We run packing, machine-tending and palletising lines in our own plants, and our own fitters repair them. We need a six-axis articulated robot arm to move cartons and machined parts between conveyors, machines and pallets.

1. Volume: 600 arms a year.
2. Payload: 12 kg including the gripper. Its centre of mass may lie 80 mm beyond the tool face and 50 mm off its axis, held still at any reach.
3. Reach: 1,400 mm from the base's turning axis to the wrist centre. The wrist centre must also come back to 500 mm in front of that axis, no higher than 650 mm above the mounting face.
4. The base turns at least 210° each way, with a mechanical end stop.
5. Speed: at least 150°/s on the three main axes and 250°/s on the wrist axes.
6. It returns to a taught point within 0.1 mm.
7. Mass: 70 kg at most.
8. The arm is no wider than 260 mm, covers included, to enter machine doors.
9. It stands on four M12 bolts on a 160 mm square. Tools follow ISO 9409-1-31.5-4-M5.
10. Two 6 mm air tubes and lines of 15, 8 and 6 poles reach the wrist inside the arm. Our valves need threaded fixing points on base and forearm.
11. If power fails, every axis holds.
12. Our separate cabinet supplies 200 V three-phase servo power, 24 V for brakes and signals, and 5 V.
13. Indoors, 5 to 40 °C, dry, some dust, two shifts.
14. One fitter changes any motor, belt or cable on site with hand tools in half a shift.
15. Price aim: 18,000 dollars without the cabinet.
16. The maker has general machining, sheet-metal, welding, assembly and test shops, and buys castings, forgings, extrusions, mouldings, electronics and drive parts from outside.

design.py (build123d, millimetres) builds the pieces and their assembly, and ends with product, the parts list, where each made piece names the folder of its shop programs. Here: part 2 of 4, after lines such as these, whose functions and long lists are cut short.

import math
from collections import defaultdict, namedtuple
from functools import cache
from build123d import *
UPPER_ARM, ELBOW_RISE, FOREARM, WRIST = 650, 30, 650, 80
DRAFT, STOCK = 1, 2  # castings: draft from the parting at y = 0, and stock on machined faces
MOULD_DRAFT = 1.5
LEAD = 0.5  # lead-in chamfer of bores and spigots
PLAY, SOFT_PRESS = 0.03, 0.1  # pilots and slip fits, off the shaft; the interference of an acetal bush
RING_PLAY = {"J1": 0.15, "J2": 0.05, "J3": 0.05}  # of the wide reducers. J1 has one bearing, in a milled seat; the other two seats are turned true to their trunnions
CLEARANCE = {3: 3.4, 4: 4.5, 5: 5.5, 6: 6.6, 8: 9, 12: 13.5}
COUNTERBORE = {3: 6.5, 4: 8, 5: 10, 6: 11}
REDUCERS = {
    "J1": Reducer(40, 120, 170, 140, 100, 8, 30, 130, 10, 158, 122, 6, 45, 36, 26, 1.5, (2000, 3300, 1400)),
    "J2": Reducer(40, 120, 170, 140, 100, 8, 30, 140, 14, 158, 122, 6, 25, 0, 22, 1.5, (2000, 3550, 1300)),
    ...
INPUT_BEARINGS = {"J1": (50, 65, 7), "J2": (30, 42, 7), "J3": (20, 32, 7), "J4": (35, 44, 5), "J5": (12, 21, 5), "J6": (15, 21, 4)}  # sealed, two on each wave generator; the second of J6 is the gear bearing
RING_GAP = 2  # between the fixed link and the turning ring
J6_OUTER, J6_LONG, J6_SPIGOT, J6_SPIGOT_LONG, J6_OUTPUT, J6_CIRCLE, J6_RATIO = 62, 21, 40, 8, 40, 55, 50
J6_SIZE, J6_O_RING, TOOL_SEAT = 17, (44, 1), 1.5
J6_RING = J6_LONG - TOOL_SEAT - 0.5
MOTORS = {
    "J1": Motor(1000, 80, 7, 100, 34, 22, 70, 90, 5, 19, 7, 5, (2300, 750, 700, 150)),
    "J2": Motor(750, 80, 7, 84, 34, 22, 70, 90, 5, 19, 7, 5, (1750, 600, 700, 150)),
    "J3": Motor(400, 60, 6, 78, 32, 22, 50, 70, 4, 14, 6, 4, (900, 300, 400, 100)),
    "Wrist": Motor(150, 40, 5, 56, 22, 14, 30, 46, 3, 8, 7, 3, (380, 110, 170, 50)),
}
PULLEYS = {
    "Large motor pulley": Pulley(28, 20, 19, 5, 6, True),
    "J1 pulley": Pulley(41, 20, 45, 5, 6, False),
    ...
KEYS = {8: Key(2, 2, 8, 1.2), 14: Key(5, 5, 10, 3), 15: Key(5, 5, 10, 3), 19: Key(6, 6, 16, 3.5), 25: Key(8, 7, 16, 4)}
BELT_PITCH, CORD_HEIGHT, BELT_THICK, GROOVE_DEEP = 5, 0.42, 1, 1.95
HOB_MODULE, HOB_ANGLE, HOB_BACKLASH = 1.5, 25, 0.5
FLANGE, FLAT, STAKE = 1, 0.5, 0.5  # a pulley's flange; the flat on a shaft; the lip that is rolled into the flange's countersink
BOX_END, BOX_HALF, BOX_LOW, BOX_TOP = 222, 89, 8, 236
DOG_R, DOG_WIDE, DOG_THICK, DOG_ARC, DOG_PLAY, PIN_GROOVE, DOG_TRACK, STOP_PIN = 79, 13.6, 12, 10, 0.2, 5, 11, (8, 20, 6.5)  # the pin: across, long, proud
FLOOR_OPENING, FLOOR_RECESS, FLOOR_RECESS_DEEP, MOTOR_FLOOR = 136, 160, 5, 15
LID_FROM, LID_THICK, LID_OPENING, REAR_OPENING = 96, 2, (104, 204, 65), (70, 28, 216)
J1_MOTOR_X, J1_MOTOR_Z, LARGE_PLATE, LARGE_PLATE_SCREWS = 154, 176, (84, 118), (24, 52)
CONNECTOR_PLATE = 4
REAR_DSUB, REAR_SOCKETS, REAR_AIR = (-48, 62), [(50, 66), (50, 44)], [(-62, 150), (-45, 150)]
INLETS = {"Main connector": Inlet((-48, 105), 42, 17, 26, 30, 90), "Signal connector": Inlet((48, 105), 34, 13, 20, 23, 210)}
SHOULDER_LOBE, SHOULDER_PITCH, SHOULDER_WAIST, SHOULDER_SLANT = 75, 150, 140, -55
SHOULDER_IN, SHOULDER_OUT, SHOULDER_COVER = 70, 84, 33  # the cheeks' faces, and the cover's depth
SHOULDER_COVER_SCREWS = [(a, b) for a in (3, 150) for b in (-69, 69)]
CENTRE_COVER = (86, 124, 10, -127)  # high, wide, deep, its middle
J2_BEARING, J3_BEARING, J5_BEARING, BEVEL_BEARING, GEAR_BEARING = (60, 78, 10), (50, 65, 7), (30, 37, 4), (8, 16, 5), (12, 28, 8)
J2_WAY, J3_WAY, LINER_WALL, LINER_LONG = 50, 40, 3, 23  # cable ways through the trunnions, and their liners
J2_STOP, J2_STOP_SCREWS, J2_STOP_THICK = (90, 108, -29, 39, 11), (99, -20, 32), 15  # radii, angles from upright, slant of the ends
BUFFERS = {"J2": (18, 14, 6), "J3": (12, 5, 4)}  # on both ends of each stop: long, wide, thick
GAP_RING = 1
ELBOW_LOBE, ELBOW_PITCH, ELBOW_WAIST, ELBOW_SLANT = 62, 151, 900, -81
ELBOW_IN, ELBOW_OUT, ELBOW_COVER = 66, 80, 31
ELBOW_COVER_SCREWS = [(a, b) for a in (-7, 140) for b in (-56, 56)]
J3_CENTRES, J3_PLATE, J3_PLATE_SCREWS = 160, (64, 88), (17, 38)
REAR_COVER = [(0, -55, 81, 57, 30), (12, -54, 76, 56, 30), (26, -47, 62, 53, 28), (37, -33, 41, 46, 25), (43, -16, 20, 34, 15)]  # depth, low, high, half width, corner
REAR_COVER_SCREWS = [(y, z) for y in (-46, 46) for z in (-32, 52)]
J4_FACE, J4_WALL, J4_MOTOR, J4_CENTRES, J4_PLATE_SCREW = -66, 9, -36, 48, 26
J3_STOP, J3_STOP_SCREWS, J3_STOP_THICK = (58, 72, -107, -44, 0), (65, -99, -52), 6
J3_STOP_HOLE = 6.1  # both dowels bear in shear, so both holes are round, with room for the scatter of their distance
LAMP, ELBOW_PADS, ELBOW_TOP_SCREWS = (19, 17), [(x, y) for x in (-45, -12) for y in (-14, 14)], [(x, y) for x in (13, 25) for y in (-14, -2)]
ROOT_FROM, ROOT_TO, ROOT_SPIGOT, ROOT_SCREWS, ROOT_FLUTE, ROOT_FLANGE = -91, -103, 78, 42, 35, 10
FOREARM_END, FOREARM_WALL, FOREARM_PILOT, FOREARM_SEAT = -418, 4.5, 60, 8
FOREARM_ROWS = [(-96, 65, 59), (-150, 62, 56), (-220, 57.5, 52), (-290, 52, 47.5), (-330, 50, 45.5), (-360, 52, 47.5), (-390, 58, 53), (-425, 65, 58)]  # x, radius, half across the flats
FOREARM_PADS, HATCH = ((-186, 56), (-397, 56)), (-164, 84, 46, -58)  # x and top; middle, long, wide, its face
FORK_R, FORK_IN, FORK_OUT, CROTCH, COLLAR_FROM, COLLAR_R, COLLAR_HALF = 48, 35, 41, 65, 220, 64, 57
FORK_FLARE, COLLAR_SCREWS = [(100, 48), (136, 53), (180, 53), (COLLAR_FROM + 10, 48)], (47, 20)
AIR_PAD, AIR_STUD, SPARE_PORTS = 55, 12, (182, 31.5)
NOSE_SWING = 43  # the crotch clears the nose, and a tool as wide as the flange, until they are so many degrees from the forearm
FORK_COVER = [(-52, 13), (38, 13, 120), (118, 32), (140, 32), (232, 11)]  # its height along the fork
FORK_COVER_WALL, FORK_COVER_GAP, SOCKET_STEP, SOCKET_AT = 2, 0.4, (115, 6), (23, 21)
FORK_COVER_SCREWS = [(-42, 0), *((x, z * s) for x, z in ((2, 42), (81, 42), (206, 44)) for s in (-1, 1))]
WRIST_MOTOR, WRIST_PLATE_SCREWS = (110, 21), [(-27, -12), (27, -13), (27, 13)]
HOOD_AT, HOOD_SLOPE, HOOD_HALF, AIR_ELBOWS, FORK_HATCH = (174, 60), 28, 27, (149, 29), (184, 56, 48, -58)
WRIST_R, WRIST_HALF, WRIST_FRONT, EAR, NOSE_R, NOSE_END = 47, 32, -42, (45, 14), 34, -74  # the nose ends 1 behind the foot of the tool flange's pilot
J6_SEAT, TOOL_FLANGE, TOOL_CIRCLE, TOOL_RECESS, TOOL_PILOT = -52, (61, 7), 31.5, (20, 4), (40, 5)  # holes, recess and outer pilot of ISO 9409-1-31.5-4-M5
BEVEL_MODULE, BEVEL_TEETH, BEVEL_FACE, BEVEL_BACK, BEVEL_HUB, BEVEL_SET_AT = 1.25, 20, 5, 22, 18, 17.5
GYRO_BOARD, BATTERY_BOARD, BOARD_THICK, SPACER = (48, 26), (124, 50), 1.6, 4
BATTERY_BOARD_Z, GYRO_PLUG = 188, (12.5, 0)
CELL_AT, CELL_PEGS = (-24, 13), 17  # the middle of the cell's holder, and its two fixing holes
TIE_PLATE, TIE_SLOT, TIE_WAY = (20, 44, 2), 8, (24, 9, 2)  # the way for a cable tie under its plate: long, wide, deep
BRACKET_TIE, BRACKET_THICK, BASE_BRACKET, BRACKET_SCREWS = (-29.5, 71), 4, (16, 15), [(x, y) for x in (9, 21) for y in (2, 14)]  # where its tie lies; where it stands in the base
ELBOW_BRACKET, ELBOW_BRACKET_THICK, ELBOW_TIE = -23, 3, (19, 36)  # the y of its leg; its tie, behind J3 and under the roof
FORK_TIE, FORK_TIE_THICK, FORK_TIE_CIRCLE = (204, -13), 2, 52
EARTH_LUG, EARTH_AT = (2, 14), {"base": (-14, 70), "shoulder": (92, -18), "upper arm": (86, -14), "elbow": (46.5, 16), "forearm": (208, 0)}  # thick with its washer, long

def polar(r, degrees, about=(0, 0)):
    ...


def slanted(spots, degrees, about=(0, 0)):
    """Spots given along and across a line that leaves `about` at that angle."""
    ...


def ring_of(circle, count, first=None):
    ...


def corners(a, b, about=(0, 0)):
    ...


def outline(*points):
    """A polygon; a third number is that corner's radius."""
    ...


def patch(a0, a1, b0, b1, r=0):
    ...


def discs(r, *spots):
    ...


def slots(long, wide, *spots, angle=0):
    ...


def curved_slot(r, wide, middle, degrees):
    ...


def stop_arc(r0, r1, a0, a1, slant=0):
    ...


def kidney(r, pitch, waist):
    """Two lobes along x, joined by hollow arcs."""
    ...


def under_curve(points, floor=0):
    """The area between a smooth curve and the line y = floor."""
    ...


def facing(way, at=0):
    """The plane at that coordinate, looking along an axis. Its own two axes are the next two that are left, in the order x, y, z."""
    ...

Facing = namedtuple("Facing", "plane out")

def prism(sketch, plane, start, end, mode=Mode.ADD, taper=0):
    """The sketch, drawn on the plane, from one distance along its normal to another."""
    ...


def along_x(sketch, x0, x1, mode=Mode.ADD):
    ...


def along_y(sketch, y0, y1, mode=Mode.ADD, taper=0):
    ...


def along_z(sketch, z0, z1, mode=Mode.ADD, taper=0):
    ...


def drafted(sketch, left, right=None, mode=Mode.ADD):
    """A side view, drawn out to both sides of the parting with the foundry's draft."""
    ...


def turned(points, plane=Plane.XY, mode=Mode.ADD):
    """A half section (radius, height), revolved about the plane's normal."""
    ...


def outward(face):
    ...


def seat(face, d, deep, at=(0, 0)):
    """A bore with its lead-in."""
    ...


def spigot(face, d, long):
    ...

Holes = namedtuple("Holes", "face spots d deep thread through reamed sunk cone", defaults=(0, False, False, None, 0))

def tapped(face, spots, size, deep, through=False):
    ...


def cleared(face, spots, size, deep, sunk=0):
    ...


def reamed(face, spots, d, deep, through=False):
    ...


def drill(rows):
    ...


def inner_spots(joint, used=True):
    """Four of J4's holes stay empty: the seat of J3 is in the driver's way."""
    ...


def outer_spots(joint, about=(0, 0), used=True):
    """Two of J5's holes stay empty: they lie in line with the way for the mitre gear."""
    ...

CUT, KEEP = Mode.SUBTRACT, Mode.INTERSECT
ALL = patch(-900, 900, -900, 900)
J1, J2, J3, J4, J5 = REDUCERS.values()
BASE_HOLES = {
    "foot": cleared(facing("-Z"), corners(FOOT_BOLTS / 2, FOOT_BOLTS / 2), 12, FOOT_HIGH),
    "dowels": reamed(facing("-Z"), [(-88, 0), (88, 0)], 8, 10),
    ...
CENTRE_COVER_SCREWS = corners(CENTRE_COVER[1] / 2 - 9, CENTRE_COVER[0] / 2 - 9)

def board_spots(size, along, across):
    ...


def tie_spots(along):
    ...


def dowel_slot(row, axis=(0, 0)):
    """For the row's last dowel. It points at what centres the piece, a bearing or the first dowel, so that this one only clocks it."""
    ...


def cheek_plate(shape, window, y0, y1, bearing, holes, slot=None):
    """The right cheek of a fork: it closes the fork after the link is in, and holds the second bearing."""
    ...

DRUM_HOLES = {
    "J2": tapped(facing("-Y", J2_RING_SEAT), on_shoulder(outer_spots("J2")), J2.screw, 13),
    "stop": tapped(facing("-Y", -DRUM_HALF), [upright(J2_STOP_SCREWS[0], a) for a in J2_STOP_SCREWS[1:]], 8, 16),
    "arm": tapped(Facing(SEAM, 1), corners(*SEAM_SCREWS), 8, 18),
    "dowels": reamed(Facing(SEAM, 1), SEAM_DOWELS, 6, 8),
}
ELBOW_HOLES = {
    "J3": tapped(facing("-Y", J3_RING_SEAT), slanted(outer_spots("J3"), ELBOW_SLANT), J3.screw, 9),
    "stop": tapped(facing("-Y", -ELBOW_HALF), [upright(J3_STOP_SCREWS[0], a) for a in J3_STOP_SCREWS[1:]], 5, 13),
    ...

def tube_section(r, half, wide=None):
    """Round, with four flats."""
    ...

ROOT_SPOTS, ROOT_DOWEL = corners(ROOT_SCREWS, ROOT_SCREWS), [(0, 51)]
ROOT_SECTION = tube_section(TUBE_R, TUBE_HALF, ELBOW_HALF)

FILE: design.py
J4_RING_SEAT = J4_FACE - J4.high
ROOT_HOLES = {
    "J4": tapped(facing("+X", J4_RING_SEAT), outer_spots("J4"), J4.screw, J4_RING_SEAT - ROOT_TO, True),
    "forearm": tapped(facing("-X", ROOT_TO), ROOT_SPOTS, 5, ROOT_FROM - ROOT_TO, True),
    "dowel": reamed(facing("-X", ROOT_TO), ROOT_DOWEL, 5, 8),
}


@cache
def make_j4_flange():
    with BuildPart() as flange:
        along_x(ROOT_SECTION, ROOT_FROM, ROOT_TO)
        spigot(facing("-X", ROOT_TO), ROOT_SPIGOT - PLAY, 3)
        seat(facing("+X", ROOT_FROM), J4.outer, ROOT_FROM - J4_RING_SEAT)
        along_x(discs(J4.boss / 2 + 0.5), ROOT_FROM, ROOT_TO - 5, CUT)
        drill(ROOT_HOLES)
    return flange.part


def hatch_spots(hatch):
    return corners(hatch[1] / 2 - 5, hatch[2] / 2 - 5, (hatch[0], 0))


def hatch_opening(hatch):
    return patch(hatch[0] - hatch[1] / 2 + 10, hatch[0] + hatch[1] / 2 - 10, 9 - hatch[2] / 2, hatch[2] / 2 - 9, 8)


COLLAR_SPOTS, COLLAR_DOWEL = corners(*COLLAR_SCREWS), [(0, 45)]
FOREARM_FLUTES = [outline((ROOT_TO - ROOT_FLANGE, s * ROOT_FLUTE, 3), (ROOT_TO - ROOT_FLANGE, s * 90), (-335, s * 90), (-335, s * (ROOT_FLUTE + 2))) for s in (-1, 1)]
FOREARM_HOLES = {
    "root": cleared(facing("+X", ROOT_TO), ROOT_SPOTS, 5, ROOT_FLANGE),
    "root dowel": reamed(facing("+X", ROOT_TO), ROOT_DOWEL, 5, 7),
    "fork": tapped(facing("-X", FOREARM_END), COLLAR_SPOTS, 5, 11),
    "fork dowel": reamed(facing("-X", FOREARM_END), COLLAR_DOWEL, 5, 8),
    "hatch": tapped(facing("-Z", HATCH[3]), hatch_spots(HATCH), 3, 12, True),
    **{f"pad {k + 1}": tapped(facing("+Z", top), [(x, -17), (x, 17)], 4, 6.5) for k, (x, top) in enumerate(FOREARM_PADS)},
}


def forearm_waist(wall):
    flats = [(x, half - wall) for x, _, half in FOREARM_ROWS]
    with BuildPart() as waist:
        revolve(Plane.XZ * under_curve([(x, r - wall) for x, r, _ in FOREARM_ROWS]), Axis.X)
        for up, side in corners(1, 1):  # top and bottom flats are crowned by the draft; the side flats are square to the pull
            beyond = under_curve([(x, up * (h + 0.3)) for x, h in flats], up * 90)
            extrude(Plane.XZ * beyond, 70, dir=(0, side, -up * math.tan(math.radians(DRAFT))), mode=CUT)
        for side in (-1, 1):
            along_z(under_curve([(x, side * (h - 1)) for x, h in flats], side * 90), -90, 90, CUT)
    return waist.part


@cache
def forearm_body():
    with BuildPart() as forearm:
        add(forearm_waist(0))
        drafted(patch(FOREARM_END - STOCK - 1, ROOT_TO + STOCK + 1, -90, 90), 70, mode=KEEP)
        for x, top in FOREARM_PADS:
            drafted(patch(x - 6, x + 6, 40, top + STOCK), 25)
        drafted(patch(HATCH[0] - HATCH[1] / 2 - 1, HATCH[0] + HATCH[1] / 2 + 1, HATCH[3] - STOCK, -40), HATCH[2] / 2 + 1)
    return forearm.part


@cache
def forearm_room():
    """What the cores leave open."""
    with BuildPart() as room:
        add(forearm_waist(FOREARM_WALL))
        along_x(ALL, FOREARM_END + 13, ROOT_TO - ROOT_FLANGE, KEEP)
        for a, b in corners(1, 1):
            along_x(patch(a * (ROOT_FLUTE - 4), a * 90, b * (ROOT_FLUTE - 4), b * 90), -335, ROOT_TO, CUT)
        for x, _ in FOREARM_PADS:
            along_z(patch(x - 5, x + 5, -23, 23), 47, 70, CUT)
        along_x(discs(ROOT_SPIGOT / 2 - STOCK), ROOT_TO - ROOT_FLANGE - 2, ROOT_TO + 30)
        along_x(discs(FOREARM_PILOT / 2 - STOCK), FOREARM_END - 30, FOREARM_END + 15)
        along_z(hatch_opening(HATCH), HATCH[3] - 22, -30)
    return room.part


@cache
def make_forearm():
    with BuildPart() as forearm:
        add(forearm_body())
        add(forearm_room(), mode=CUT)
        along_x(ALL, FOREARM_END, ROOT_TO, KEEP)
        seat(facing("+X", ROOT_TO), ROOT_SPIGOT, 5)
        seat(facing("-X", FOREARM_END), FOREARM_PILOT, FOREARM_SEAT)
        for flute in FOREARM_FLUTES:
            for side in (-1, 1):
                along_y(flute, side * (ROOT_FLUTE + 1), side * 90, CUT)
        for x, top in FOREARM_PADS:
            along_z(patch(x - 8, x + 8, -30, 30), top, 80, CUT)
        along_z(ALL, -70, HATCH[3], CUT)
        drill(FOREARM_HOLES)
    return forearm.part


# ================================================================ fork
COLLAR_TO = FOREARM + FOREARM_END
HOOD = Plane((HOOD_AT[0], 0, HOOD_AT[1]), (0, -1, 0), (-math.sin(math.radians(HOOD_SLOPE)), 0, math.cos(math.radians(HOOD_SLOPE))))
USER_PLATE, DSUB_CUTOUT, DSUB_SCREWS = (50, 20, 3), patch(-10, 10, -5.5, 5.5, 2), [(-12.5, 0), (12.5, 0)]  # D-sub, shell size E
HOOD_SEAT = patch(-36, 36, -18, 22, 8.5)
FORK_CHEEK_SCREWS, FORK_DOWELS = [(71, -13), (71, 13), (208, -30), (208, 30)], [(71, 0), (208, 0)]
FORK_WINDOW = outline((77, -20, 4), (88, -20, 4), (88, -43, 4), (198, -43, 4), (198, 43, 4), (88, 43, 4), (88, 20, 4), (77, 20, 4))


def wrist_plate_spots(up):
    return [(WRIST_MOTOR[0] + a, up * (WRIST_MOTOR[1] + b)) for a, b in WRIST_PLATE_SCREWS]


def fork_outline(grow=0, end=COLLAR_FROM - 1):
    r, ((x0, z0), (x1, z1)) = FORK_R + grow, FORK_FLARE[-2:]
    flare = [(0, r), *((x, z + grow) for x, z in FORK_FLARE[:-1]), (end, z0 + (z1 - z0) * (end - x0) / (x1 - x0) + grow)]
    with BuildSketch() as sketch:
        with BuildLine():
            Polyline(*flare, *((x, -z) for x, z in flare[::-1]))
            ThreePointArc((0, -r), (-r, 0), (0, r))
        make_face()
    return sketch.sketch


FORK_HOLES = {
    "J5": cleared(facing("-Y", -FORK_OUT), inner_spots("J5"), J5.screw, FORK_OUT - FORK_IN, 3.2),
    "cover": tapped(facing("-Y", -FORK_OUT), FORK_COVER_SCREWS[:3], 3, FORK_OUT - FORK_IN, True),
    "cover rear": tapped(facing("-Y", -FORK_OUT), FORK_COVER_SCREWS[3:], 3, 8),
    "earth": tapped(facing("-Y", -FORK_OUT), [EARTH_AT["forearm"]], 4, 10),
    "J5 motor": tapped(facing("-Y", -FORK_IN), wrist_plate_spots(1), 3, 8),
    "J6 motor": tapped(facing("+Y", FORK_IN), wrist_plate_spots(-1), 3, 8),
    "cheek": tapped(facing("+Y", FORK_IN), FORK_CHEEK_SCREWS, 4, 9),
    "dowels": reamed(facing("+Y", FORK_IN), FORK_DOWELS, 4, 7),
    "collar": cleared(facing("+X", COLLAR_TO), COLLAR_SPOTS, 5, COLLAR_TO - COLLAR_FROM),
    "tie": tapped(facing("+X", COLLAR_TO + 4), [polar(FORK_TIE_CIRCLE / 2, 270 + a) for a in (-18, 18)], 3, 7),
    "collar dowel": reamed(facing("+X", COLLAR_TO), COLLAR_DOWEL, 5, 7),
    "hatch": tapped(facing("-Z", FORK_HATCH[3]), hatch_spots(FORK_HATCH), 3, 7),
    "air": tapped(facing("+Z", AIR_PAD), [(AIR_ELBOWS[0], s * AIR_ELBOWS[1]) for s in (-1, 1)], 6, AIR_STUD, True),
    "ports": tapped(facing("+Z", AIR_PAD), [(SPARE_PORTS[0], s * SPARE_PORTS[1]) for s in (-1, 1)], 4, 9),
    "user plate": tapped(Facing(HOOD, 1), [(-20, 0), (20, 0)], 3, 8),
}


def nose_sweep():
    """The room that the wrist's nose and a tool need at both ends of its swing."""
    nose = discs(math.hypot(WRIST, TOOL_FLANGE[0] / 2) + 2) & patch(0, NOSE_R + 0.8, 45, 100)
    with BuildPart() as sweep_room:
        for up in (-1, 1):
            x, z = polar(1, up * NOSE_SWING)
            way = Plane((0, 0, 0), (-z, 0, x), (x, 0, z))
            revolve(way * (Plane.XZ * (nose + patch(0, J6_OUTER / 2, 45, 130))), Axis(way.origin, way.z_dir))
    return sweep_room.part


@cache
def fork_body():
    """Without the nose's sweep, which a core forms."""
    with BuildPart() as collar:
        along_x(tube_section(COLLAR_R, COLLAR_HALF + 1, COLLAR_HALF - 1), COLLAR_FROM - 6, COLLAR_TO + 10)
        drafted(patch(COLLAR_FROM - STOCK - 1, COLLAR_TO + 4 + STOCK + 1, -COLLAR_HALF - 0.3, COLLAR_HALF + 0.3), 70, mode=KEEP)
    with BuildPart() as fork:
        drafted(fork_outline(0.8, COLLAR_FROM) & patch(CROTCH - 0.5, 300, -80, 80), FORK_IN + 1, FORK_IN + STOCK)
        along_y(fork_outline(0.3, COLLAR_FROM), -FORK_IN + STOCK, -FORK_OUT - STOCK, taper=DRAFT)
        add(collar.part)
        ahead, behind = (polar(s * 15, HOOD_SLOPE, polar(STOCK, HOOD_SLOPE + 90, HOOD_AT)) for s in (-1, 1))
        drafted(outline((ahead[0] - 10, 48), ahead, (*behind, 4), (COLLAR_FROM, COLLAR_HALF - 1), (COLLAR_FROM, 48)), HOOD_HALF)
        drafted(patch(FORK_HATCH[0] - FORK_HATCH[1] / 2 - 1, FORK_HATCH[0] + FORK_HATCH[1] / 2 + 1, FORK_HATCH[3] - STOCK, -46), FORK_HATCH[2] / 2 + 1)
        drafted(patch(AIR_ELBOWS[0] - 7, AIR_ELBOWS[0] + 7, 46, AIR_PAD + STOCK), FORK_IN + 3, FORK_IN + 1)
        drafted(patch(SPARE_PORTS[0] - 6, SPARE_PORTS[0] + 6, 46, AIR_PAD + STOCK), FORK_IN + 3, FORK_IN + 1)
    return fork.part


@cache
def fork_room():
    """What the cores leave open."""
    with BuildPart() as room:
        for side in (-1, 1):
            along_y(patch(88, 132, -43, 43, 4), side * 24, side * (FORK_OUT + 22))
        along_y(outline((88, -31), (100, -43), (132, -43, 4), (132, 43, 4), (100, 43), (88, 31)), -24, 24)
        along_y(patch(142, 198, -43, 43, 4), -FORK_OUT - 22, FORK_OUT + 22)
        along_y(outline((75, -10, 4), (92, -30), (104, -42), (212, -42, 4), (212, 42, 4), (104, 42), (92, 30), (75, 10, 4)), -24, 24)
        along_x(discs(22), 200, COLLAR_TO + 30)
        along_z(hatch_opening(FORK_HATCH), FORK_HATCH[3] - 22, -30)
        prism(patch(-15, 15, -7, 7, 3), HOOD, -28, 20)
    return room.part


COLLAR_RELIEF = patch(-100, COLLAR_FROM, -100, 100)
PORT_SEATS = [patch(SPARE_PORTS[0] - 16, SPARE_PORTS[0] + 16, s * (HOOD_HALF + 0.3), s * 52, 8.5) for s in (-1, 1)]


@cache
def make_fork():
    with BuildPart() as fork:
        add(fork_body())
        add(nose_sweep(), mode=CUT)
        add(fork_room(), mode=CUT)
        along_y(COLLAR_RELIEF, -FORK_OUT, -80, CUT)
        along_y(FORK_WINDOW, -FORK_IN, -80, CUT)
        along_y(COLLAR_RELIEF, FORK_IN, 80, CUT)
        along_y(patch(-100, CROTCH - 1, -100, 100), -FORK_IN, 0, CUT)
        seat(facing("+Y", -FORK_IN), J5.spigot, 12)
        along_x(ALL, COLLAR_TO, 260, CUT)
        spigot(facing("+X", COLLAR_TO), FOREARM_PILOT - PLAY, 4)
        along_x(discs(22), COLLAR_TO - 2, 260, CUT)
        along_z(ALL, -70, FORK_HATCH[3], CUT)
        along_z(patch(AIR_ELBOWS[0] - 9, AIR_ELBOWS[0] + 9, -50, 50), AIR_PAD, 70, CUT)
        for port in PORT_SEATS:
            along_z(port, AIR_PAD, 70, CUT)
        prism(HOOD_SEAT, HOOD, 0, 10, CUT)
        drill(FORK_HOLES)
    return fork.part


FORK_CHEEK_HOLES = {
    "screws": cleared(facing("+Y", FORK_OUT), FORK_CHEEK_SCREWS, 4, FORK_OUT - FORK_IN, 3.5),
    "dowel": reamed(facing("-Y", FORK_IN), FORK_DOWELS[:1], 4, FORK_OUT - FORK_IN, True),
    "cover": tapped(facing("+Y", FORK_OUT), FORK_COVER_SCREWS, 3, FORK_OUT - FORK_IN, True),
}


def fork_cheek_sizes():
    return fork_outline(end=COLLAR_FROM - 0.5), FORK_WINDOW, FORK_IN, FORK_OUT, J5_BEARING, FORK_CHEEK_HOLES, dowel_slot(FORK_HOLES["dowels"])


@cache
def make_fork_cheek():
    return cheek_plate(*fork_cheek_sizes())


# ================================================================ wrist
J5_RING_SEAT = J5.high - FORK_IN
TRUNNION_END, GEAR_ROOM, EAR_PLATE = FORK_OUT - 1, 30, (26, 9, 2, 40, 8)  # the plate on each ear: long, wide, thick, its height, its screws
NOSE_FOOT = 31  # a flat where the nose meets the drum
WRIST_DRUM = (discs(WRIST_R) & patch(WRIST_FRONT, 60, -60, 60)) + patch(WRIST_FRONT, 0, -NOSE_FOOT, NOSE_FOOT)
WRIST_DRUM = fillet(WRIST_DRUM.vertices().group_by(Axis.X)[1], 8.5)
WRIST_EARS = WRIST_DRUM + outline((WRIST_FRONT, -EAR[0]), polar(WRIST_R, -93), polar(WRIST_R, 93), (WRIST_FRONT, EAR[0]))
WRIST_HOLES = {
    "J5": tapped(facing("-Y", J5_RING_SEAT), outer_spots("J5"), J5.screw, 8),
    "J6": tapped(facing("-X", J6_SEAT), ring_of(J6_CIRCLE, 6), 3, 8),
    "ears": tapped(facing("-X", WRIST_FRONT), corners(EAR_PLATE[4], EAR_PLATE[3]), 3, 7),
    "plug": tapped(facing("+X", WRIST_R), [(BEVEL_SET_AT, 0)], 5, WRIST_R - GEAR_ROOM / 2, True),
}


@cache
def make_wrist_housing():
    inner, outer, wide = BEVEL_BEARING
    with BuildPart() as wrist:
        along_y(WRIST_DRUM, -WRIST_HALF, WRIST_HALF)
        along_y(WRIST_EARS, -EAR[1], EAR[1])
        turned([(0, -WRIST_FRONT), (NOSE_R, -WRIST_FRONT), (NOSE_R, -NOSE_END - LEAD), (NOSE_R - LEAD, -NOSE_END), (0, -NOSE_END)], outward(facing("-X")))
        along_y(discs(J5_BEARING[0] / 2 + 1), WRIST_HALF, FORK_IN)
        spigot(facing("+Y", FORK_IN), J5_BEARING[0], TRUNNION_END - FORK_IN)
        seat(facing("-Y", -WRIST_HALF), J5.outer, WRIST_HALF + J5_RING_SEAT)
        along_y(discs(J5.boss / 2 + 1), J5_RING_SEAT, J5_RING_SEAT + J5.boss_high + 0.5, CUT)
        along_y(discs(GEAR_ROOM / 2), J5_RING_SEAT, BEVEL_BACK, CUT)
        seat(facing("-Y", BEVEL_BACK), outer, wide)
        seat(facing("+Y", TRUNNION_END), outer, wide)
        along_y(discs(outer / 2 - 1.5), 0, TRUNNION_END, CUT)
        seat(facing("-X", NOSE_END), J6_OUTER, J6_SEAT - NOSE_END)
        along_x(discs(J6_SPIGOT / 2 + 0.5), J6_SEAT, J6_SEAT + J6_SPIGOT_LONG + 0.5, CUT)
        along_x(discs(GEAR_BEARING[1] / 2), J6_SEAT, 0, CUT)  # the mitre gear goes in through the seat of its bearing
        seat(facing("-X", J6_SEAT + J6_SPIGOT_LONG + 0.5), GEAR_BEARING[1], 5)
        drill(WRIST_HOLES)
    return wrist.part


TOOL_HOLES = {
    "tool": tapped(facing("+Z", TOOL_FLANGE[1]), ring_of(TOOL_CIRCLE, 4), 5, TOOL_FLANGE[1], True),
    "pin": reamed(facing("+Z", TOOL_FLANGE[1]), ring_of(TOOL_CIRCLE, 4, 0)[:1], 5, TOOL_FLANGE[1], True),
    "outer": cleared(facing("+Z", TOOL_FLANGE[1]), ring_of(TOOL_CIRCLE, 4, 0)[1:], 3, TOOL_FLANGE[1])._replace(sunk=(5.8, 3.5)),  # narrow, to leave the pilot its wall
    "inner": cleared(facing("+Z", TOOL_FLANGE[1] - TOOL_RECESS[1]), ring_of(11.5, 4), 3, TOOL_FLANGE[1] - TOOL_RECESS[1])._replace(cone=6.8),
}


@cache
def make_tool_flange():
    """It has the holes, the recess and the outer pilot of ISO 9409-1-31.5-4-M5; the recess is 4 deep, and the pilot 5 long. A shallow seat centres it on the reducer."""
    r, thick = TOOL_FLANGE[0] / 2, TOOL_FLANGE[1]
    pilot, foot = (TOOL_PILOT[0] - PLAY) / 2, thick - TOOL_PILOT[1]
    with BuildPart() as flange:
        turned([(0, 0), (J6_OUTPUT / 2, 0), (J6_OUTPUT / 2, LEAD - TOOL_SEAT), (J6_OUTPUT / 2 + LEAD, -TOOL_SEAT), (r - LEAD, -TOOL_SEAT), (r, LEAD - TOOL_SEAT), (r, foot - LEAD), (r - LEAD, foot),
                (pilot, foot), (pilot, thick - LEAD), (pilot - LEAD, thick), (0, thick)])
        seat(facing("+Z", thick), *TOOL_RECESS)
        drill(TOOL_HOLES)
    return flange.part


# ================================================================ moulded covers: the rim lies on z = 0, the outside is +z
Cover = namedtuple("Cover", "skin room screws size seat wall")


def add_bosses(cover):
    """What stands inside a cover round its screws."""
    well = COUNTERBORE[cover.size] / 2 + 0.2
    with BuildPart() as bosses:
        for spot in cover.screws:
            at = Plane.XY.shift_origin(spot)
            turned([(0, 0), (well + 0.2, 0), (well + 0.5, cover.seat - 2), (well + 1.6, cover.seat - 1.8), (well + 2.6, 60), (0, 60)], at)
    return bosses.part


def add_wells(cover):
    """The screws' holes, and the wells in which their heads sink."""
    well, hole = COUNTERBORE[cover.size] / 2 + 0.2, CLEARANCE[cover.size] / 2
    with BuildPart() as wells:
        for spot in cover.screws:
            turned([(0, 0), (hole, 0), (hole + cover.seat / 100, cover.seat), (well, cover.seat), (well + 1, 60), (0, 60)], Plane.XY.shift_origin(spot))
    return wells.part


def moulded(cover):
    with BuildPart() as shell:
        add(cover.skin)
        add(cover.room - add_bosses(cover), mode=CUT)
        add(add_wells(cover), mode=CUT)
    return shell.part


def dished(shape, deep, edge):
    with BuildPart() as dish:
        along_z(shape, 0, deep, taper=MOULD_DRAFT)
        fillet(dish.edges().group_by(Axis.Z)[-1], edge)
    return dish.part

@cache
def shoulder_cover():
    wall = 2.5
    skin, room = (dished(kidney(SHOULDER_LOBE - w, SHOULDER_PITCH, SHOULDER_WAIST + w), SHOULDER_COVER - w, 11 - w) for w in (0, wall))
    return Cover(skin, room, SHOULDER_COVER_SCREWS, 4, 23, wall)


@cache
def elbow_cover():
    wall = 2.5
    skin, room = (dished(kidney(ELBOW_LOBE - w, ELBOW_PITCH, ELBOW_WAIST + w), ELBOW_COVER - w, 10 - w) for w in (0, wall))
    return Cover(skin, room, ELBOW_COVER_SCREWS, 4, 23, wall)


@cache
def centre_cover():
    wall, (high, wide, deep, _) = 2.5, CENTRE_COVER
    skin, room = (dished(patch(w - wide / 2, wide / 2 - w, w - high / 2, high / 2 - w, 12 - w), deep - w, 6 - w) for w in (0, wall))
    return Cover(skin, room, CENTRE_COVER_SCREWS, 4, 4, wall)


@cache
def rear_cover():
    wall, solids = 2.5, []
    for w in (0, wall):
        with BuildPart() as dome:
            loft([Plane.XY.offset(deep - w * (deep / REAR_COVER[-1][0]) ** 1.5) * patch(w - half, half - w, low + w, high - w, r - w) for deep, low, high, half, r in REAR_COVER])
        solids.append(dome.part)
    return Cover(*solids, REAR_COVER_SCREWS, 4, 4, wall)


SOCKET_SCREWS = [(-12, 0), (12, 0)]
SOCKET_CUTOUT = patch(-8, 8, -4.5, 4.5, 1) + discs(0.85, *SOCKET_SCREWS)
SOCKET_HOLES = Facing(Plane((SOCKET_STEP[0], *SOCKET_AT), (0, 1, 0), (-1, 0, 0)), 1)


@cache
def fork_cover():
    """A wedge that swells over one motor's brake, and is stepped back over the other's pulley to take a socket. Its rear wall closes round the heads of the collar's screws."""
    solids = []
    for w in (0, FORK_COVER_WALL):
        with BuildPart() as wedge:
            along_z(fork_outline(-w, COLLAR_FROM - FORK_COVER_GAP - w), 0, 36, taper=MOULD_DRAFT)
            along_y(outline(*((p[0], p[1] - w, *p[2:]) for p in FORK_COVER), (232, -1), (-52, -1)), -60, 60, KEEP)
            bevel = 1.4 * w
            along_x(outline((-54, -1), (54, -1), (54, 17 - bevel), (37, 34 - bevel), (-37, 34 - bevel), (-54, 17 - bevel)), -60, 240, KEEP)
            along_z(patch(-70, SOCKET_STEP[0] + w + 0.7, SOCKET_STEP[1] - w - 0.7, 80), 40, FORK_COVER[0][1] - w, CUT, taper=MOULD_DRAFT)
            nose = Plane.XZ * outline((w - FORK_R - 1, FORK_COVER[0][1] - 4 - bevel / 3), (w - FORK_R + 4, FORK_COVER[0][1] + 1 - bevel / 3 - w), (-70, 20))
            for way in (-90, 90):
                revolve(nose, Axis((0, 0, 0), (0, 0, way)), 89, mode=CUT)
            if w:  # ribs for the socket's screws, and the notches over the collar's
                head = HEADS[5][0] / 2 + FORK_COVER_GAP
                for side in (-1, 1):
                    along_z(patch(COLLAR_FROM - 8, COLLAR_FROM + 3, side * COLLAR_SCREWS[1] - head - 0.3, side * COLLAR_SCREWS[1] + head + 0.3), 0, COLLAR_SCREWS[0] - FORK_OUT + head, taper=MOULD_DRAFT)
                for across, _ in SOCKET_SCREWS:
                    along_z(patch(SOCKET_STEP[0] + 1, SOCKET_STEP[0] + 5, SOCKET_AT[0] + across - 2.2, SOCKET_AT[0] + across + 2.2), 34, SOCKET_AT[1] - 4, CUT, 0.7)
        solids.append(wedge.part)
    return Cover(*solids, FORK_COVER_SCREWS, 3, 5, FORK_COVER_WALL)


@cache
def make_shoulder_cover():
    return moulded(shoulder_cover())


@cache
def make_elbow_cover():
    return moulded(elbow_cover())


@cache
def make_centre_cover():
    return moulded(centre_cover())


@cache
def make_rear_cover():
    return moulded(rear_cover())


@cache
def make_fork_cover():
    with BuildPart() as cover:
        add(moulded(fork_cover()))
        prism(SOCKET_CUTOUT, SOCKET_HOLES.plane, 2, -6, CUT)
    return cover.part


# ================================================================ plates cut by laser: they lie on z = 0
Plate = namedtuple("Plate", "shape thick holes", defaults=({},))


def holed(shape, size, spots):
    return shape - discs(CLEARANCE[size] / 2, *spots)


def motor_plate(motor, shape, spots):
    """x runs along the belt; the slots tension it."""
    wide = CLEARANCE[motor.screw]
    shape -= [discs(motor.pilot / 2 + 0.2), slots(wide + motor.screw - 1, wide, *spots)]
    return Plate(shape, motor.plate, {"motor": tapped(facing("+Z", motor.plate), ring_of(motor.circle, 4), motor.screw, motor.plate, True)})


def centred(long, wide, r):
    return patch(-long / 2, long / 2, -wide / 2, wide / 2, r)


def hatch_plate(hatch):
    return Plate(holed(Pos(hatch[0], 0) * centred(hatch[1], hatch[2], 4), 3, hatch_spots(hatch)), 1.5)


def moved(spots, *places):
    return [(a + u, b + v) for u, v in places for a, b in spots]


OUTSIDE = facing("+Z", CONNECTOR_PLATE)
TIE_SLOTS = slots(8, 3, (0, -TIE_SLOT), (0, TIE_SLOT))


@cache
def plates():
    large, middle, small = MOTORS["J1"], MOTORS["J3"], MOTORS["Wrist"]
    panel = holed(patch(-86, 86, BOX_LOW + 4, BOX_TOP, 4), 4, BASE_HOLES["rear"].spots) - [*(discs(inlet.barrel / 2 + 0.5, inlet.at) for inlet in INLETS.values()), Pos(*REAR_DSUB) * DSUB_CUTOUT]
    return {
        "Base lid": Plate(holed(patch(LID_FROM, BOX_END, 2 - BOX_HALF, BOX_HALF - 2, 4), 4, BASE_HOLES["lid"].spots), LID_THICK),
        "Floor plate": Plate(holed(holed(discs(FLOOR_RECESS / 2 - 1), 4, BASE_HOLES["floor"].spots), 3, slanted(BRACKET_SCREWS, 90, BASE_BRACKET)), LID_THICK),
        "Connector plate": Plate(panel, CONNECTOR_PLATE, {
            "inlets": tapped(OUTSIDE, [spot for inlet in INLETS.values() for spot in corners(inlet.screws, inlet.screws, inlet.at)], 3, CONNECTOR_PLATE, True),
            "board": tapped(OUTSIDE, board_spots(BATTERY_BOARD, 0, BATTERY_BOARD_Z), 3, CONNECTOR_PLATE, True), "D-sub": tapped(OUTSIDE, moved(DSUB_SCREWS, REAR_DSUB), 3, CONNECTOR_PLATE, True),
            "sockets": tapped(OUTSIDE, REAR_SOCKETS, 12, CONNECTOR_PLATE, True), "air": tapped(OUTSIDE, REAR_AIR, 10, CONNECTOR_PLATE, True),
            "earth": tapped(OUTSIDE, [EARTH_AT["base"]], 4, CONNECTOR_PLATE, True)}),
        "Large motor plate": motor_plate(large, centred(*LARGE_PLATE, 11), corners(*LARGE_PLATE_SCREWS)),
        "J3 motor plate": motor_plate(middle, centred(*J3_PLATE, 9), corners(*J3_PLATE_SCREWS)),
        "J4 motor plate": motor_plate(small, centred(small.frame + 1, 2 * J4_PLATE_SCREW + 8, 3), [(0, -J4_PLATE_SCREW), (0, J4_PLATE_SCREW)]),
        "Wrist motor plate": motor_plate(small, outline((-32, -18, 3), (-20.5, -18), (-20.5, -20.5), (33, -20.5, 3), (33, 20.5, 3), (-20.5, 20.5, 1), (-20.5, -6, 2), (-32, -6, 3)), WRIST_PLATE_SCREWS),
        "J2 stop": Plate(stop_arc(*J2_STOP), J2_STOP_THICK, {"screws": cleared(facing("+Z", J2_STOP_THICK), DRUM_HOLES["stop"].spots, 8, J2_STOP_THICK)}),
        "J3 stop": Plate(stop_arc(*J3_STOP), J3_STOP_THICK, {"screws": cleared(facing("+Z", J3_STOP_THICK), ELBOW_HOLES["stop"].spots, 5, J3_STOP_THICK)._replace(cone=11.3),
                                                             "dowels": reamed(facing("+Z", J3_STOP_THICK), ELBOW_HOLES["stop dowels"].spots, J3_STOP_HOLE, J3_STOP_THICK, True)}),
        "J1 dog": Plate(curved_slot(DOG_R, DOG_WIDE, 180, DOG_ARC), DOG_THICK),
        **{f"{joint} buffer": Plate(centred(long, wide, 1), thick) for joint, (long, wide, thick) in BUFFERS.items()},
        "J2 gap ring": Plate(discs(J2.outer / 2 - LEAD) - discs(J2.inner / 2 + 1), GAP_RING),
        "Ear plate": Plate(holed(centred(*EAR_PLATE[:2], 1.5), 3, [(-EAR_PLATE[4], 0), (EAR_PLATE[4], 0)]), EAR_PLATE[2]),
        "Forearm hatch": hatch_plate(HATCH),
        "Fork hatch": hatch_plate(FORK_HATCH),
        "User plate": Plate(holed(centred(*USER_PLATE[:2], 4), 3, FORK_HOLES["user plate"].spots) - DSUB_CUTOUT, USER_PLATE[2], {"D-sub": tapped(facing("+Z", USER_PLATE[2]), DSUB_SCREWS, 3, USER_PLATE[2], True)}),
        "Tie plate": Plate(holed(centred(*TIE_PLATE[:2], 3), 4, tie_spots(0)) - TIE_SLOTS, TIE_PLATE[2]),
    }


@cache
def make_plate(name):
    plate = plates()[name]
    with BuildPart() as flat:
        extrude(plate.shape, plate.thick, dir=(0, 0, 1))
        if plate.holes:
            drill(plate.holes)
    return flat.part


# Bent brackets: the foot lies on z = 0 and runs to +x; the leg stands behind x = 0. tie: y and z of the cable tie's middle, and its turn
Angle = namedtuple("Angle", "foot leg bend thick tie holes")
FORK_TIE_FACE = COLLAR_TO + 4 + FORK_TIE_THICK


@cache
def angles():
    t, (y, z) = BRACKET_THICK, BRACKET_TIE
    leg = outline((-3, 2 * t), (19, 2 * t), (19, 24, 8), (y + 9, z - 20, 8), (y + 9, z + 15, 3), (y - 9, z + 15, 3), (y - 9, z - 26, 8), (-3, 20, 8)) - slots(9, 4, (y, z - TIE_SLOT), (y, z + TIE_SLOT))
    bracket = Angle(outline((t, -3), (26, -3, 3), (26, 19, 3), (t, 19)), leg, (-3, 19), t, (y, z, 0), {"screws": tapped(facing("+Z", t), BRACKET_SCREWS, 3, t, True)})
    t, half, z = FORK_TIE_THICK, 13, FORK_TIE_FACE - FORK_TIE[0]
    foot = holed(patch(t, 20, -half, half) & discs(FOREARM_PILOT / 2 - LEAD, (FORK_TIE[1], 0)), 3, [(FORK_TIE[1] - b, a) for a, b in FORK_HOLES["tie"].spots])
    leg = outline((-half, 2 * t), (half, 2 * t), (half, z + 7, 3), (-half, z + 7, 3)) - slots(8, 2, *ring_of(2 * TIE_SLOT - 0.6, 2, 0), angle=90).moved(Pos(0, z))
    fork = Angle(foot, leg, (-half, half), t, (0, z, 90), {})
    t, half, (y, z) = ELBOW_BRACKET_THICK, 12, ELBOW_TIE
    foot = outline((t, y - half), (26, y - half, 3), (26, y + half, 3), (t, y + half))
    leg = outline((y - half, 2 * t), (y + half, 2 * t), (y + half, z + 14, 3), (y - half, z + 14, 3)) - slots(9, 4, (y, z - TIE_SLOT), (y, z + TIE_SLOT))
    elbow = Angle(foot, leg, (y - half, y + half), t, (y, z, 0), {"screws": tapped(facing("+Z", t), [(b - ELBOW_BRACKET, a) for a, b in ELBOW_TOP_SCREWS], 3, t, True)})
    return {"Tie bracket": bracket, "Fork tie plate": fork, "Elbow tie bracket": elbow}


@cache
def make_angle(name):
    angle = angles()[name]
    t = angle.thick
    with BuildPart() as bracket:
        along_z(angle.foot, 0, t)
        along_y((discs(2 * t, (t, 2 * t)) - discs(t, (t, 2 * t))) & patch(-t, t, 0, 2 * t), *angle.bend)
        along_x(angle.leg, -t, 0)
        if angle.holes:
            drill(angle.holes)
    return bracket.part


# ================================================================ pulleys, sleeves and the bevel shaft
def tip_radius(pulley):
    return pulley.teeth * BELT_PITCH / math.pi / 2 - CORD_HEIGHT


def hob_shift(pulley):
    """The profile shift with which the hob cuts grooves of the belt's depth."""
    return (tip_radius(pulley) - GROOVE_DEEP) / HOB_MODULE - pulley.teeth / 2 + 1.25


def flange_seat(pulley):
    return round(2 * (tip_radius(pulley) - GROOVE_DEEP) - 2)


def pulley_long(pulley):
    return pulley.wide + 2 * FLANGE * pulley.flanged


def set_screw_angles(pulley):
    """One screw bears on the key or flat, and one, through the tooth that is a quarter turn on, on the shaft."""
    return 0, pulley.teeth // 4 * 360 / pulley.teeth


def set_screw_holes(pulley):
    faces = [Facing(Plane((*polar(tip_radius(pulley), a), 0), (*polar(1, a + 90), 0), (*polar(1, a), 0)), 1) for a in set_screw_angles(pulley)]
    return {f"set screw {k}": tapped(face, [(0, pulley_long(pulley) / 2)], pulley.set_screw, tip_radius(pulley) - pulley.bore / 2 + 1, True) for k, face in enumerate(faces, 1)}


def key_top(d):
    return d / 2 + KEYS[d].high - KEYS[d].sunk


def keyway(d):
    """In a hub: its width, and its floor from the axis."""
    return KEYS[d].wide + PLAY, key_top(d) + 0.3


def key_outline(key, z=0):
    return slots(key.long, key.wide, (0, z), angle=90)


@cache
def make_key(key):
    """It stands on x = 0, along z."""
    with BuildPart() as bar:
        along_x(key_outline(key), 0, key.high)
    return bar.part


def toothed(pulley):
    pitch_r, angle = HOB_MODULE * pulley.teeth / 2, math.radians(HOB_ANGLE)
    thick = HOB_MODULE * (math.pi / 2 + 2 * hob_shift(pulley) * math.tan(angle)) - HOB_BACKLASH
    involute = lambda a: math.tan(a) - a
    half = lambda r: math.degrees(thick / 2 / pitch_r + involute(angle) - involute(math.acos(min(1, pitch_r * math.cos(angle) / r))))
    tip, root, step = tip_radius(pulley), tip_radius(pulley) - GROOVE_DEEP, 360 / pulley.teeth
    with BuildSketch() as sketch:
        with BuildLine():
            for k in range(pulley.teeth):
                a = k * step
                Line(polar(root, a - half(root)), polar(tip, a - half(tip)))
                ThreePointArc(polar(tip, a - half(tip)), polar(tip, a), polar(tip, a + half(tip)))
                Polyline(polar(tip, a + half(tip)), polar(root, a + half(root)), polar(root, a + step - half(root)))
        make_face()
    return sketch.sketch


@cache
def make_pulley(name, staked=True):
    pulley = PULLEYS[name]
    long, r, rim = pulley_long(pulley), pulley.bore / 2, (flange_seat(pulley) - PLAY) / 2
    with BuildPart() as wheel:
        along_z(toothed(pulley), (long - pulley.wide) / 2, (long + pulley.wide) / 2)
        if pulley.flanged:
            along_z(discs(rim), 0, long)
        if pulley.flanged and staked:
            for end in (Plane.XY, Plane((0, 0, long), z_dir=(0, 0, -1))):
                turned([(rim - 0.2, 0), (rim + STAKE, 0), (rim, STAKE), (rim - 0.2, STAKE)], end)
                turned([(rim - 0.3 - STAKE, 0), (rim - 0.3, 0), (rim - 0.3 - STAKE / 2, STAKE)], end, CUT)
        turned([(0, 0), (r + 0.3, 0), (r, 0.3), (r, long - 0.3), (r + 0.3, long), (0, long)], mode=CUT)
        if pulley.bore in KEYS:
            wide, floor = keyway(pulley.bore)
            along_z(patch(0, floor, -wide / 2, wide / 2), 0, long, CUT)
        drill(set_screw_holes(pulley))
    return wheel.part


def flange_rim(pulley):
    return round(2 * tip_radius(pulley) + 4)


@cache
def make_pulley_flange(name):
    bore, rim = flange_seat(PULLEYS[name]) / 2, flange_rim(PULLEYS[name]) / 2
    with BuildPart() as flange:
        turned([(bore, 0), (rim, 0), (rim, FLANGE), (bore + STAKE, FLANGE), (bore, FLANGE - STAKE)])
    return flange.part


Sleeve = namedtuple("Sleeve", "outer bore flange circle thick flare")
SLEEVES = {"J1": Sleeve(35, 32, 70, 60, 3, 5), "J4": Sleeve(23, 21, 50, 42, 3, 3.5)}
MOUTH_SOCKET, CABLE_EDGE = 4, 2.5  # how far a mouth is pushed over its sleeve; the least radius of an edge that the harness meets
BARB_HIGH, BARB_RAMP, BARB_LONG, BARB_GROOVE = 0.3, 1.2, 1.8, 2  # a mouth's groove snaps over the barb on its sleeve's end


def sleeve_long(joint):
    gear = REDUCERS[joint]
    return gear.high + gear.boss_high + gear.pulley_at + PULLEYS[f"{joint} pulley"].wide + MOUTH_SOCKET + 2


def sleeve_holes(joint):
    return {"screws": cleared(facing("+Z", SLEEVES[joint].thick), ring_of(SLEEVES[joint].circle, 3), 3, SLEEVES[joint].thick)}


# The half section of a turned ring, from its low end to its high one; a third number is that corner's radius.
Ring = namedtuple("Ring", "outside inside")


def sleeve_section(joint):
    sleeve, long = SLEEVES[joint], sleeve_long(joint)
    r, outer = sleeve.bore / 2, sleeve.outer / 2
    barb = [(outer - BARB_HIGH, -long), (outer + BARB_HIGH, BARB_RAMP - long), (outer + BARB_HIGH, BARB_LONG - long), (outer, BARB_LONG - long)]
    return Ring([*barb, (outer, 0), (sleeve.flange / 2, 0), (sleeve.flange / 2, sleeve.thick)], [(r, -long), (r, sleeve.thick, CABLE_EDGE)])


@cache
def bushes():
    """Acetal: a bell mouth over the free end of each sleeve, and a liner in each trunnion."""
    rings = {}
    for joint, sleeve in SLEEVES.items():
        r, socket, end = sleeve.bore / 2, sleeve.outer / 2, -sleeve.flare - 0.5
        groove = [(socket + BARB_HIGH, 0), (socket + BARB_HIGH, BARB_GROOVE), (socket, BARB_GROOVE)]
        rings[f"{joint} sleeve mouth"] = Ring([(r - end, end), (r - end, MOUTH_SOCKET)], [(r, end, sleeve.flare), (r, 0), *groove, (socket, MOUTH_SOCKET - LEAD), (socket + LEAD, MOUTH_SOCKET)])
    for joint, way in (("J2", J2_WAY), ("J3", J3_WAY)):
        r, outer = way / 2 - LINER_WALL, (way + SOFT_PRESS) / 2
        rings[f"{joint} liner"] = Ring([(outer - 0.3, -LINER_LONG), (outer, 1 - LINER_LONG), (outer, 0), (way / 2 + 3, 0), (way / 2 + 3, LINER_WALL)], [(r, -LINER_LONG, CABLE_EDGE), (r, LINER_WALL, 2 * CABLE_EDGE)])
    return rings


@cache
def make_bush(name):
    with BuildPart() as bush:
        turned(bushes()[name].outside + bushes()[name].inside[::-1])
    return bush.part


@cache
def make_sleeve(joint):
    """It keeps the harness off the fast hollow shaft."""
    with BuildPart() as sleeve:
        section = sleeve_section(joint)
        turned(section.outside + section.inside[::-1])
        drill(sleeve_holes(joint))
    return sleeve.part


WRIST_BELT = FORK_IN + MOTORS["Wrist"].pulley_at
SHAFT_FROM, SHAFT_TO, SHAFT_R = 11, WRIST_BELT + pulley_long(PULLEYS["Small pulley"]), (BEVEL_BEARING[0] - PLAY / 2) / 2
SHAFT_SECTION = [(0, SHAFT_FROM), (SHAFT_R - LEAD, SHAFT_FROM), (SHAFT_R, SHAFT_FROM + LEAD), (SHAFT_R, TRUNNION_END), (5, TRUNNION_END), (5, WRIST_BELT), (SHAFT_R, WRIST_BELT), (SHAFT_R, SHAFT_TO - LEAD), (SHAFT_R - LEAD, SHAFT_TO), (0, SHAFT_TO)]
SHAFT_FLAT, SHAFT_KEY = (BEVEL_SET_AT - 2.5, BEVEL_SET_AT + 2.5), (WRIST_BELT + SHAFT_TO) / 2


def flat_on(d, z0, z1):
    along_z(patch(d / 2 - FLAT, d, -d, d), z0, z1, CUT)


def key_seat(d, z):
    along_x(key_outline(KEYS[d], z), d / 2 - KEYS[d].sunk, d, CUT)


@cache
def make_bevel_shaft():
    with BuildPart() as shaft:
        turned(SHAFT_SECTION)
        flat_on(BEVEL_BEARING[0], *SHAFT_FLAT)
        key_seat(BEVEL_BEARING[0], SHAFT_KEY)
    return shaft.part


# ================================================================ boards
BOARDS = {"Gyro board": GYRO_BOARD, "Battery board": BATTERY_BOARD}


@cache
def make_board(name):
    with BuildPart() as board:
        along_z(centred(*BOARDS[name], 2) - discs(1.6, *board_spots(BOARDS[name], 0, 0)), 0, BOARD_THICK)
        if name == "Battery board":
            along_z(discs(1.6, *ring_of(CELL_PEGS, 2, 0)).moved(Pos(*CELL_AT)), 0, BOARD_THICK, CUT)
    return board.part


# ================================================================ bought parts
HEADS = {3: (5.5, 2.5), 4: (7, 3), 5: (8.5, 4), 6: (10, 5), 8: (13, 6)}  # ISO 4762: across, key
BUTTONS = {3: (5.7, 1.65, 2), 4: (7.6, 2.2, 2.5)}  # ISO 7380: across, high, key


def hexagon(across):
    return outline(*ring_of(across / math.cos(math.pi / 6), 6))


@cache
def make_fastener(standard, d, long):
    with BuildPart() as screw:
        if standard == "ISO2338":
            along_z(discs(d / 2), 0, long)
        else:
            along_z(discs(d / 2), 0, -long)
        if standard == "ISO4762":
            turned([(0, 0), (HEADS[d][0] / 2, 0), (HEADS[d][0] / 2, d * 0.9), (HEADS[d][0] / 2 - d / 10, d), (0, d)])
            along_z(hexagon(HEADS[d][1]), d / 2, d, CUT)
        if standard == "ISO7380":
            across, high, key = BUTTONS[d]
            turned([(0, 0), (across / 2, 0), (across / 2, high / 4), (across / 3, high), (0, high)])
            along_z(hexagon(key), high / 3, high, CUT)
        if standard == "ISO10642":
            turned([(0, 0), (1.12 * d, 0), (d / 2, -0.62 * d), (0, -0.62 * d)])
            along_z(hexagon({3: 2, 5: 3}[d]), -0.37 * d, 0, CUT)
        if standard == "ISO4026":
            along_z(hexagon(d / 2), -d / 2.5, 0, CUT)
        if standard == "TAPPING":
            turned([(0, 0), (2, 0), (2, 1), (1.4, 1.6), (0, 1.6)])
    return screw.part


def race(r, z0, z1, high):
    """The line that parts two rings, with the vee of their rollers."""
    middle = (z0 + z1) / 2
    return [(r, z0), (r, middle - high), (r + high, middle), (r, middle + high), (r, z1)]


RUN = 0.04  # between parts of a bought unit that turn in each other


@cache
def make_bearing(size, ring):
    bore, outer, wide = size
    middle, vee = (bore + outer) / 4, (outer - bore) / 12
    with BuildPart() as bearing:
        edge = bore / 2 if ring == "inner" else outer / 2
        turned([(edge, 0), *race(middle + (RUN if ring == "outer" else -RUN) / 2, 0, wide, vee), (edge, wide)])
    return bearing.part


@cache
def make_o_ring(bore, cord):
    with BuildPart() as ring:
        Torus((bore + cord) / 2, cord / 2)
    return ring.part


def ring_screw(gear):
    """Length of the screws through the turning ring, and how much of it they clamp."""
    long = {40: 30, 25: 20, 20: 25, 17: 16}[gear.size]
    return long, long - math.ceil(1.5 * gear.screw)


def o_ring_bore(gear):
    return gear.spigot + 3


def o_ring_groove(bore, cord):
    """It squeezes the ring by a fifth, and is three quarters full."""
    along_z(discs(bore / 2 + 1.15 * cord) - discs(bore / 2 - 0.15 * cord), 0, 0.8 * cord, CUT)


def spline_holes(joint):
    gear = REDUCERS[joint]
    return tapped(facing("-Z"), inner_spots(joint, False), gear.screw, min(gear.high - 6, 15))


def sleeve_taps(joint):
    gear = REDUCERS[joint]
    return [tapped(facing("+Z", gear.high + gear.boss_high), ring_of(SLEEVES[joint].circle, 3), 3, 5.6)] if joint in SLEEVES else []


STOP_PIN_HOLE = reamed(facing("-Z", RING_GAP), [(DOG_R, 0)], STOP_PIN[0], STOP_PIN[1] - STOP_PIN[2])


def ring_holes(joint, used=True):
    gear = REDUCERS[joint]
    through = gear.high - RING_GAP
    return Holes(facing("-Z", RING_GAP), outer_spots(joint, used=used), CLEARANCE[gear.screw], through, through=True, sunk=(HEADS[gear.screw][0] + 0.3, through - ring_screw(gear)[1]))


def input_pulley(joint):
    return PULLEYS.get(f"{joint} pulley", PULLEYS["Small pulley"])


def input_bearings_at(joint):
    """Where the two bearings of a wave generator begin."""
    wide = INPUT_BEARINGS[joint][2]
    if joint == "J6":
        return (0.5 - wide,)
    return 2 - wide, REDUCERS[joint].high + REDUCERS[joint].boss_high * 0.6 - 2 - wide


@cache
def make_reducer(joint, part):
    """A hat-type strain wave unit: circular spline, flexspline with the crossed roller bearing's outer ring, wave generator. Teeth are not drawn."""
    gear = REDUCERS[joint]
    (front, rear), (journal, housing, wide) = input_bearings_at(joint), INPUT_BEARINGS[joint]
    teeth, journal, housing, bore = gear.size * 1.27, journal / 2, housing / 2, gear.bore / 2
    under, top, end = gear.high - 3.5, gear.high + gear.boss_high, rear + wide
    with BuildPart() as unit:
        if part == "circular spline":
            pilot = (gear.spigot - PLAY) / 2
            turned([(housing - 1, -gear.spigot_long), (pilot - LEAD, -gear.spigot_long), (pilot, LEAD - gear.spigot_long), (pilot, 0), (gear.inner / 2, 0), *race(gear.inner / 2, RING_GAP, under, 1.5),
                    (teeth + 0.9, under), (teeth + 0.9, 2), (housing, 2), (housing, front), (housing - 1, front)])
            o_ring_groove(o_ring_bore(gear), gear.cord)
            drill({"link": spline_holes(joint)})
        elif part == "flexspline":
            rim, stub = (gear.outer - RING_PLAY.get(joint, PLAY)) / 2, bore and bore + 0.1
            turned([*race(gear.inner / 2 + RUN, RING_GAP, under, 1.5)[::-1], (rim, RING_GAP), (rim, gear.high - LEAD), (rim - LEAD, gear.high), (gear.boss / 2, gear.high), (gear.boss / 2, top), (stub, top),
                    (stub, end + 0.2), (housing - 1, end + 0.2), (housing - 1, end), (housing, end), (housing, min(rear, under)), (housing + 2, min(rear, under)), (housing + 2, gear.high - 2.5),
                    (teeth, gear.high - 2.5), (teeth, 3), (teeth + 0.8, 3), (teeth + 0.8, under + 0.3), (gear.inner / 2 + RUN, under + 0.3)])
            drill(dict(enumerate([ring_holes(joint, False), *sleeve_taps(joint), *[STOP_PIN_HOLE] * (joint == "J1")])))
        else:
            tip, shaft, cam = -gear.pulley_at - pulley_long(input_pulley(joint)), (gear.shaft - PLAY) / 2, 3 + gear.size * 0.4
            turned([(bore, tip), (shaft - LEAD, tip), (shaft, tip + LEAD), (shaft, -gear.pulley_at), (journal, -gear.pulley_at), (journal, 2), (journal + 1, 2), (journal + 1, 3), (teeth - RUN, 3), (teeth - RUN, cam),
                    (journal + 1, cam), (journal + 1, rear), (journal, rear), (journal, end), (bore, end)])
            if gear.shaft in KEYS:
                key_seat(gear.shaft, (tip - gear.pulley_at) / 2)
            else:
                flat_on(gear.shaft, tip, -gear.pulley_at - 1)
    return unit.part


J6_TAPS = tapped(facing("+Z", J6_LONG), TOOL_HOLES["outer"].spots + TOOL_HOLES["inner"].spots, 3, 7)
J6_CUP_FLOOR = 11
J6_ANVIL_WAY = tapped(facing("+Z", J6_LONG), ring_of(24, 3, 0), 5, J6_LONG - J6_CUP_FLOOR, True)  # a three-pin anvil backs the wave generator while the gear's bearing is pressed on
J6_RING_HOLES = Holes(facing("+Z", J6_RING), ring_of(J6_CIRCLE, 6), CLEARANCE[3], J6_RING, through=True, sunk=(5.8, 4))


@cache
def make_j6_reducer(part):
    """A cup-type strain wave unit; z = 0 is its seat."""
    teeth, out, rim, back = J6_SIZE * 1.27, (J6_OUTPUT - PLAY) / 2, (J6_OUTER - PLAY) / 2, J6_SEAT + BEVEL_BACK
    (front,), (journal, housing, _) = input_bearings_at("J6"), INPUT_BEARINGS["J6"]
    journal, housing, neck, collar = journal / 2, housing / 2, GEAR_BEARING[0] / 2, back + GEAR_BEARING[2]
    with BuildPart() as unit:
        if part == "circular spline":
            turned([(housing - 0.7, -J6_SPIGOT_LONG), (J6_SPIGOT / 2, -J6_SPIGOT_LONG), (J6_SPIGOT / 2, 0), (rim - LEAD, 0), (rim, LEAD), (rim, J6_RING), *race(out + RUN, 12, J6_RING, 1.5)[::-1], (teeth + 0.9, 12),
                    (teeth + 0.9, 1.5), (housing - 0.7, 1.5), (housing - 0.7, 0.5), (housing, 0.5), (housing, front), (housing - 0.7, front)])
            o_ring_groove(*J6_O_RING)
            drill({"housing": J6_RING_HOLES})
        elif part == "flexspline":
            turned([(0, J6_CUP_FLOOR), (teeth, J6_CUP_FLOOR), (teeth, 2.5), (teeth + 0.8, 2.5), (teeth + 0.8, 11.8), (out, 11.8), *race(out, 12, J6_RING, 1.5)[1:-1], (out, J6_LONG), (0, J6_LONG)])
            drill({"flange": J6_TAPS, "anvil": J6_ANVIL_WAY})
        else:
            turned([(0, J6_SEAT + SHAFT_FROM), (SHAFT_R, J6_SEAT + SHAFT_FROM), (SHAFT_R, back), (neck, back), (neck, collar), (journal, collar),
                    (journal, front - 1), (journal + 0.7, front - 1), (journal + 0.7, front), (journal, front), (journal, 0.5), (journal + 0.7, 0.5), (journal + 0.7, 2.5), (teeth - RUN, 2.5), (teeth - RUN, 8), (0, 8)])
            flat_on(BEVEL_BEARING[0], J6_SEAT + SHAFT_FROM, back - 1)
    return unit.part


MOTOR_PULLEY = {"J1": "Large motor pulley", "J2": "Large motor pulley", "J3": "J3 motor pulley", "Wrist": "Small pulley"}


def motor_plugs(motor):
    """Where the power and brake lead, and the encoder lead, plug in."""
    return [(motor.frame / 2, s * (motor.frame / 20 + 2.5), -motor.stator - motor.brake - 5) for s in (-1, 1)]


@cache
def make_motor(size, part):
    motor = MOTORS[size]
    half, shaft, core = motor.frame / 2, motor.shaft / 2, motor.frame * 0.24
    case = outline(*ring_of(motor.frame / math.cos(math.pi / 8), 8))
    brake_end, wall = -motor.stator - motor.brake, motor.frame / 8
    with BuildPart() as unit:
        if part == "stator":
            along_z(holed(centred(motor.frame, motor.frame, motor.frame / 16), motor.screw, ring_of(motor.circle, 4)), 0, -motor.flange)
            along_z(case, -motor.flange, -motor.stator)
            spigot(facing("+Z"), motor.pilot, 2.5)
            along_z(discs(shaft + 1 + RUN), 3, -motor.stator, CUT)
            along_z(discs(core + 0.5), RUN - wall, wall - motor.stator - RUN, CUT)
        elif part == "rotor":
            tip, disc = motor.pulley_at + pulley_long(PULLEYS[MOTOR_PULLEY[size]]), -motor.stator - 4
            turned([(0, tip), (shaft - LEAD, tip), (shaft - PLAY / 2, tip - LEAD), (shaft - PLAY / 2, motor.pulley_at), (shaft + 1, motor.pulley_at), (shaft + 1, -wall), (core, -wall), (core, wall - motor.stator), (shaft + 1, wall - motor.stator),
                    (shaft + 1, disc), (half * 0.7, disc), (half * 0.7, disc - 3), (3, disc - 3), (3, brake_end - 6), (core * 0.8, brake_end - 6), (core * 0.8, brake_end - 7), (0, brake_end - 7)])
            key_seat(motor.shaft, (motor.pulley_at + tip) / 2)
        elif part == "brake":
            along_z(case - discs(3.5), -motor.stator, brake_end)
            along_z(discs(half * 0.7 + 1), -motor.stator, -motor.stator - 7.3, CUT)
        else:
            turned([(core, brake_end), (half * 0.62, brake_end), (half * 0.62, brake_end - motor.encoder, 2), (0, brake_end - motor.encoder), (0, brake_end - 9), (core, brake_end - 9)])
            for x, y, z in motor_plugs(motor):
                along_x(Pos(y, z + 0.5) * centred(motor.frame / 10 + 4, 9, 1), core, x)
    return unit.part


Belt = namedtuple("Belt", "driven driver centres wide")
WRIST_CENTRES = math.hypot(*WRIST_MOTOR)
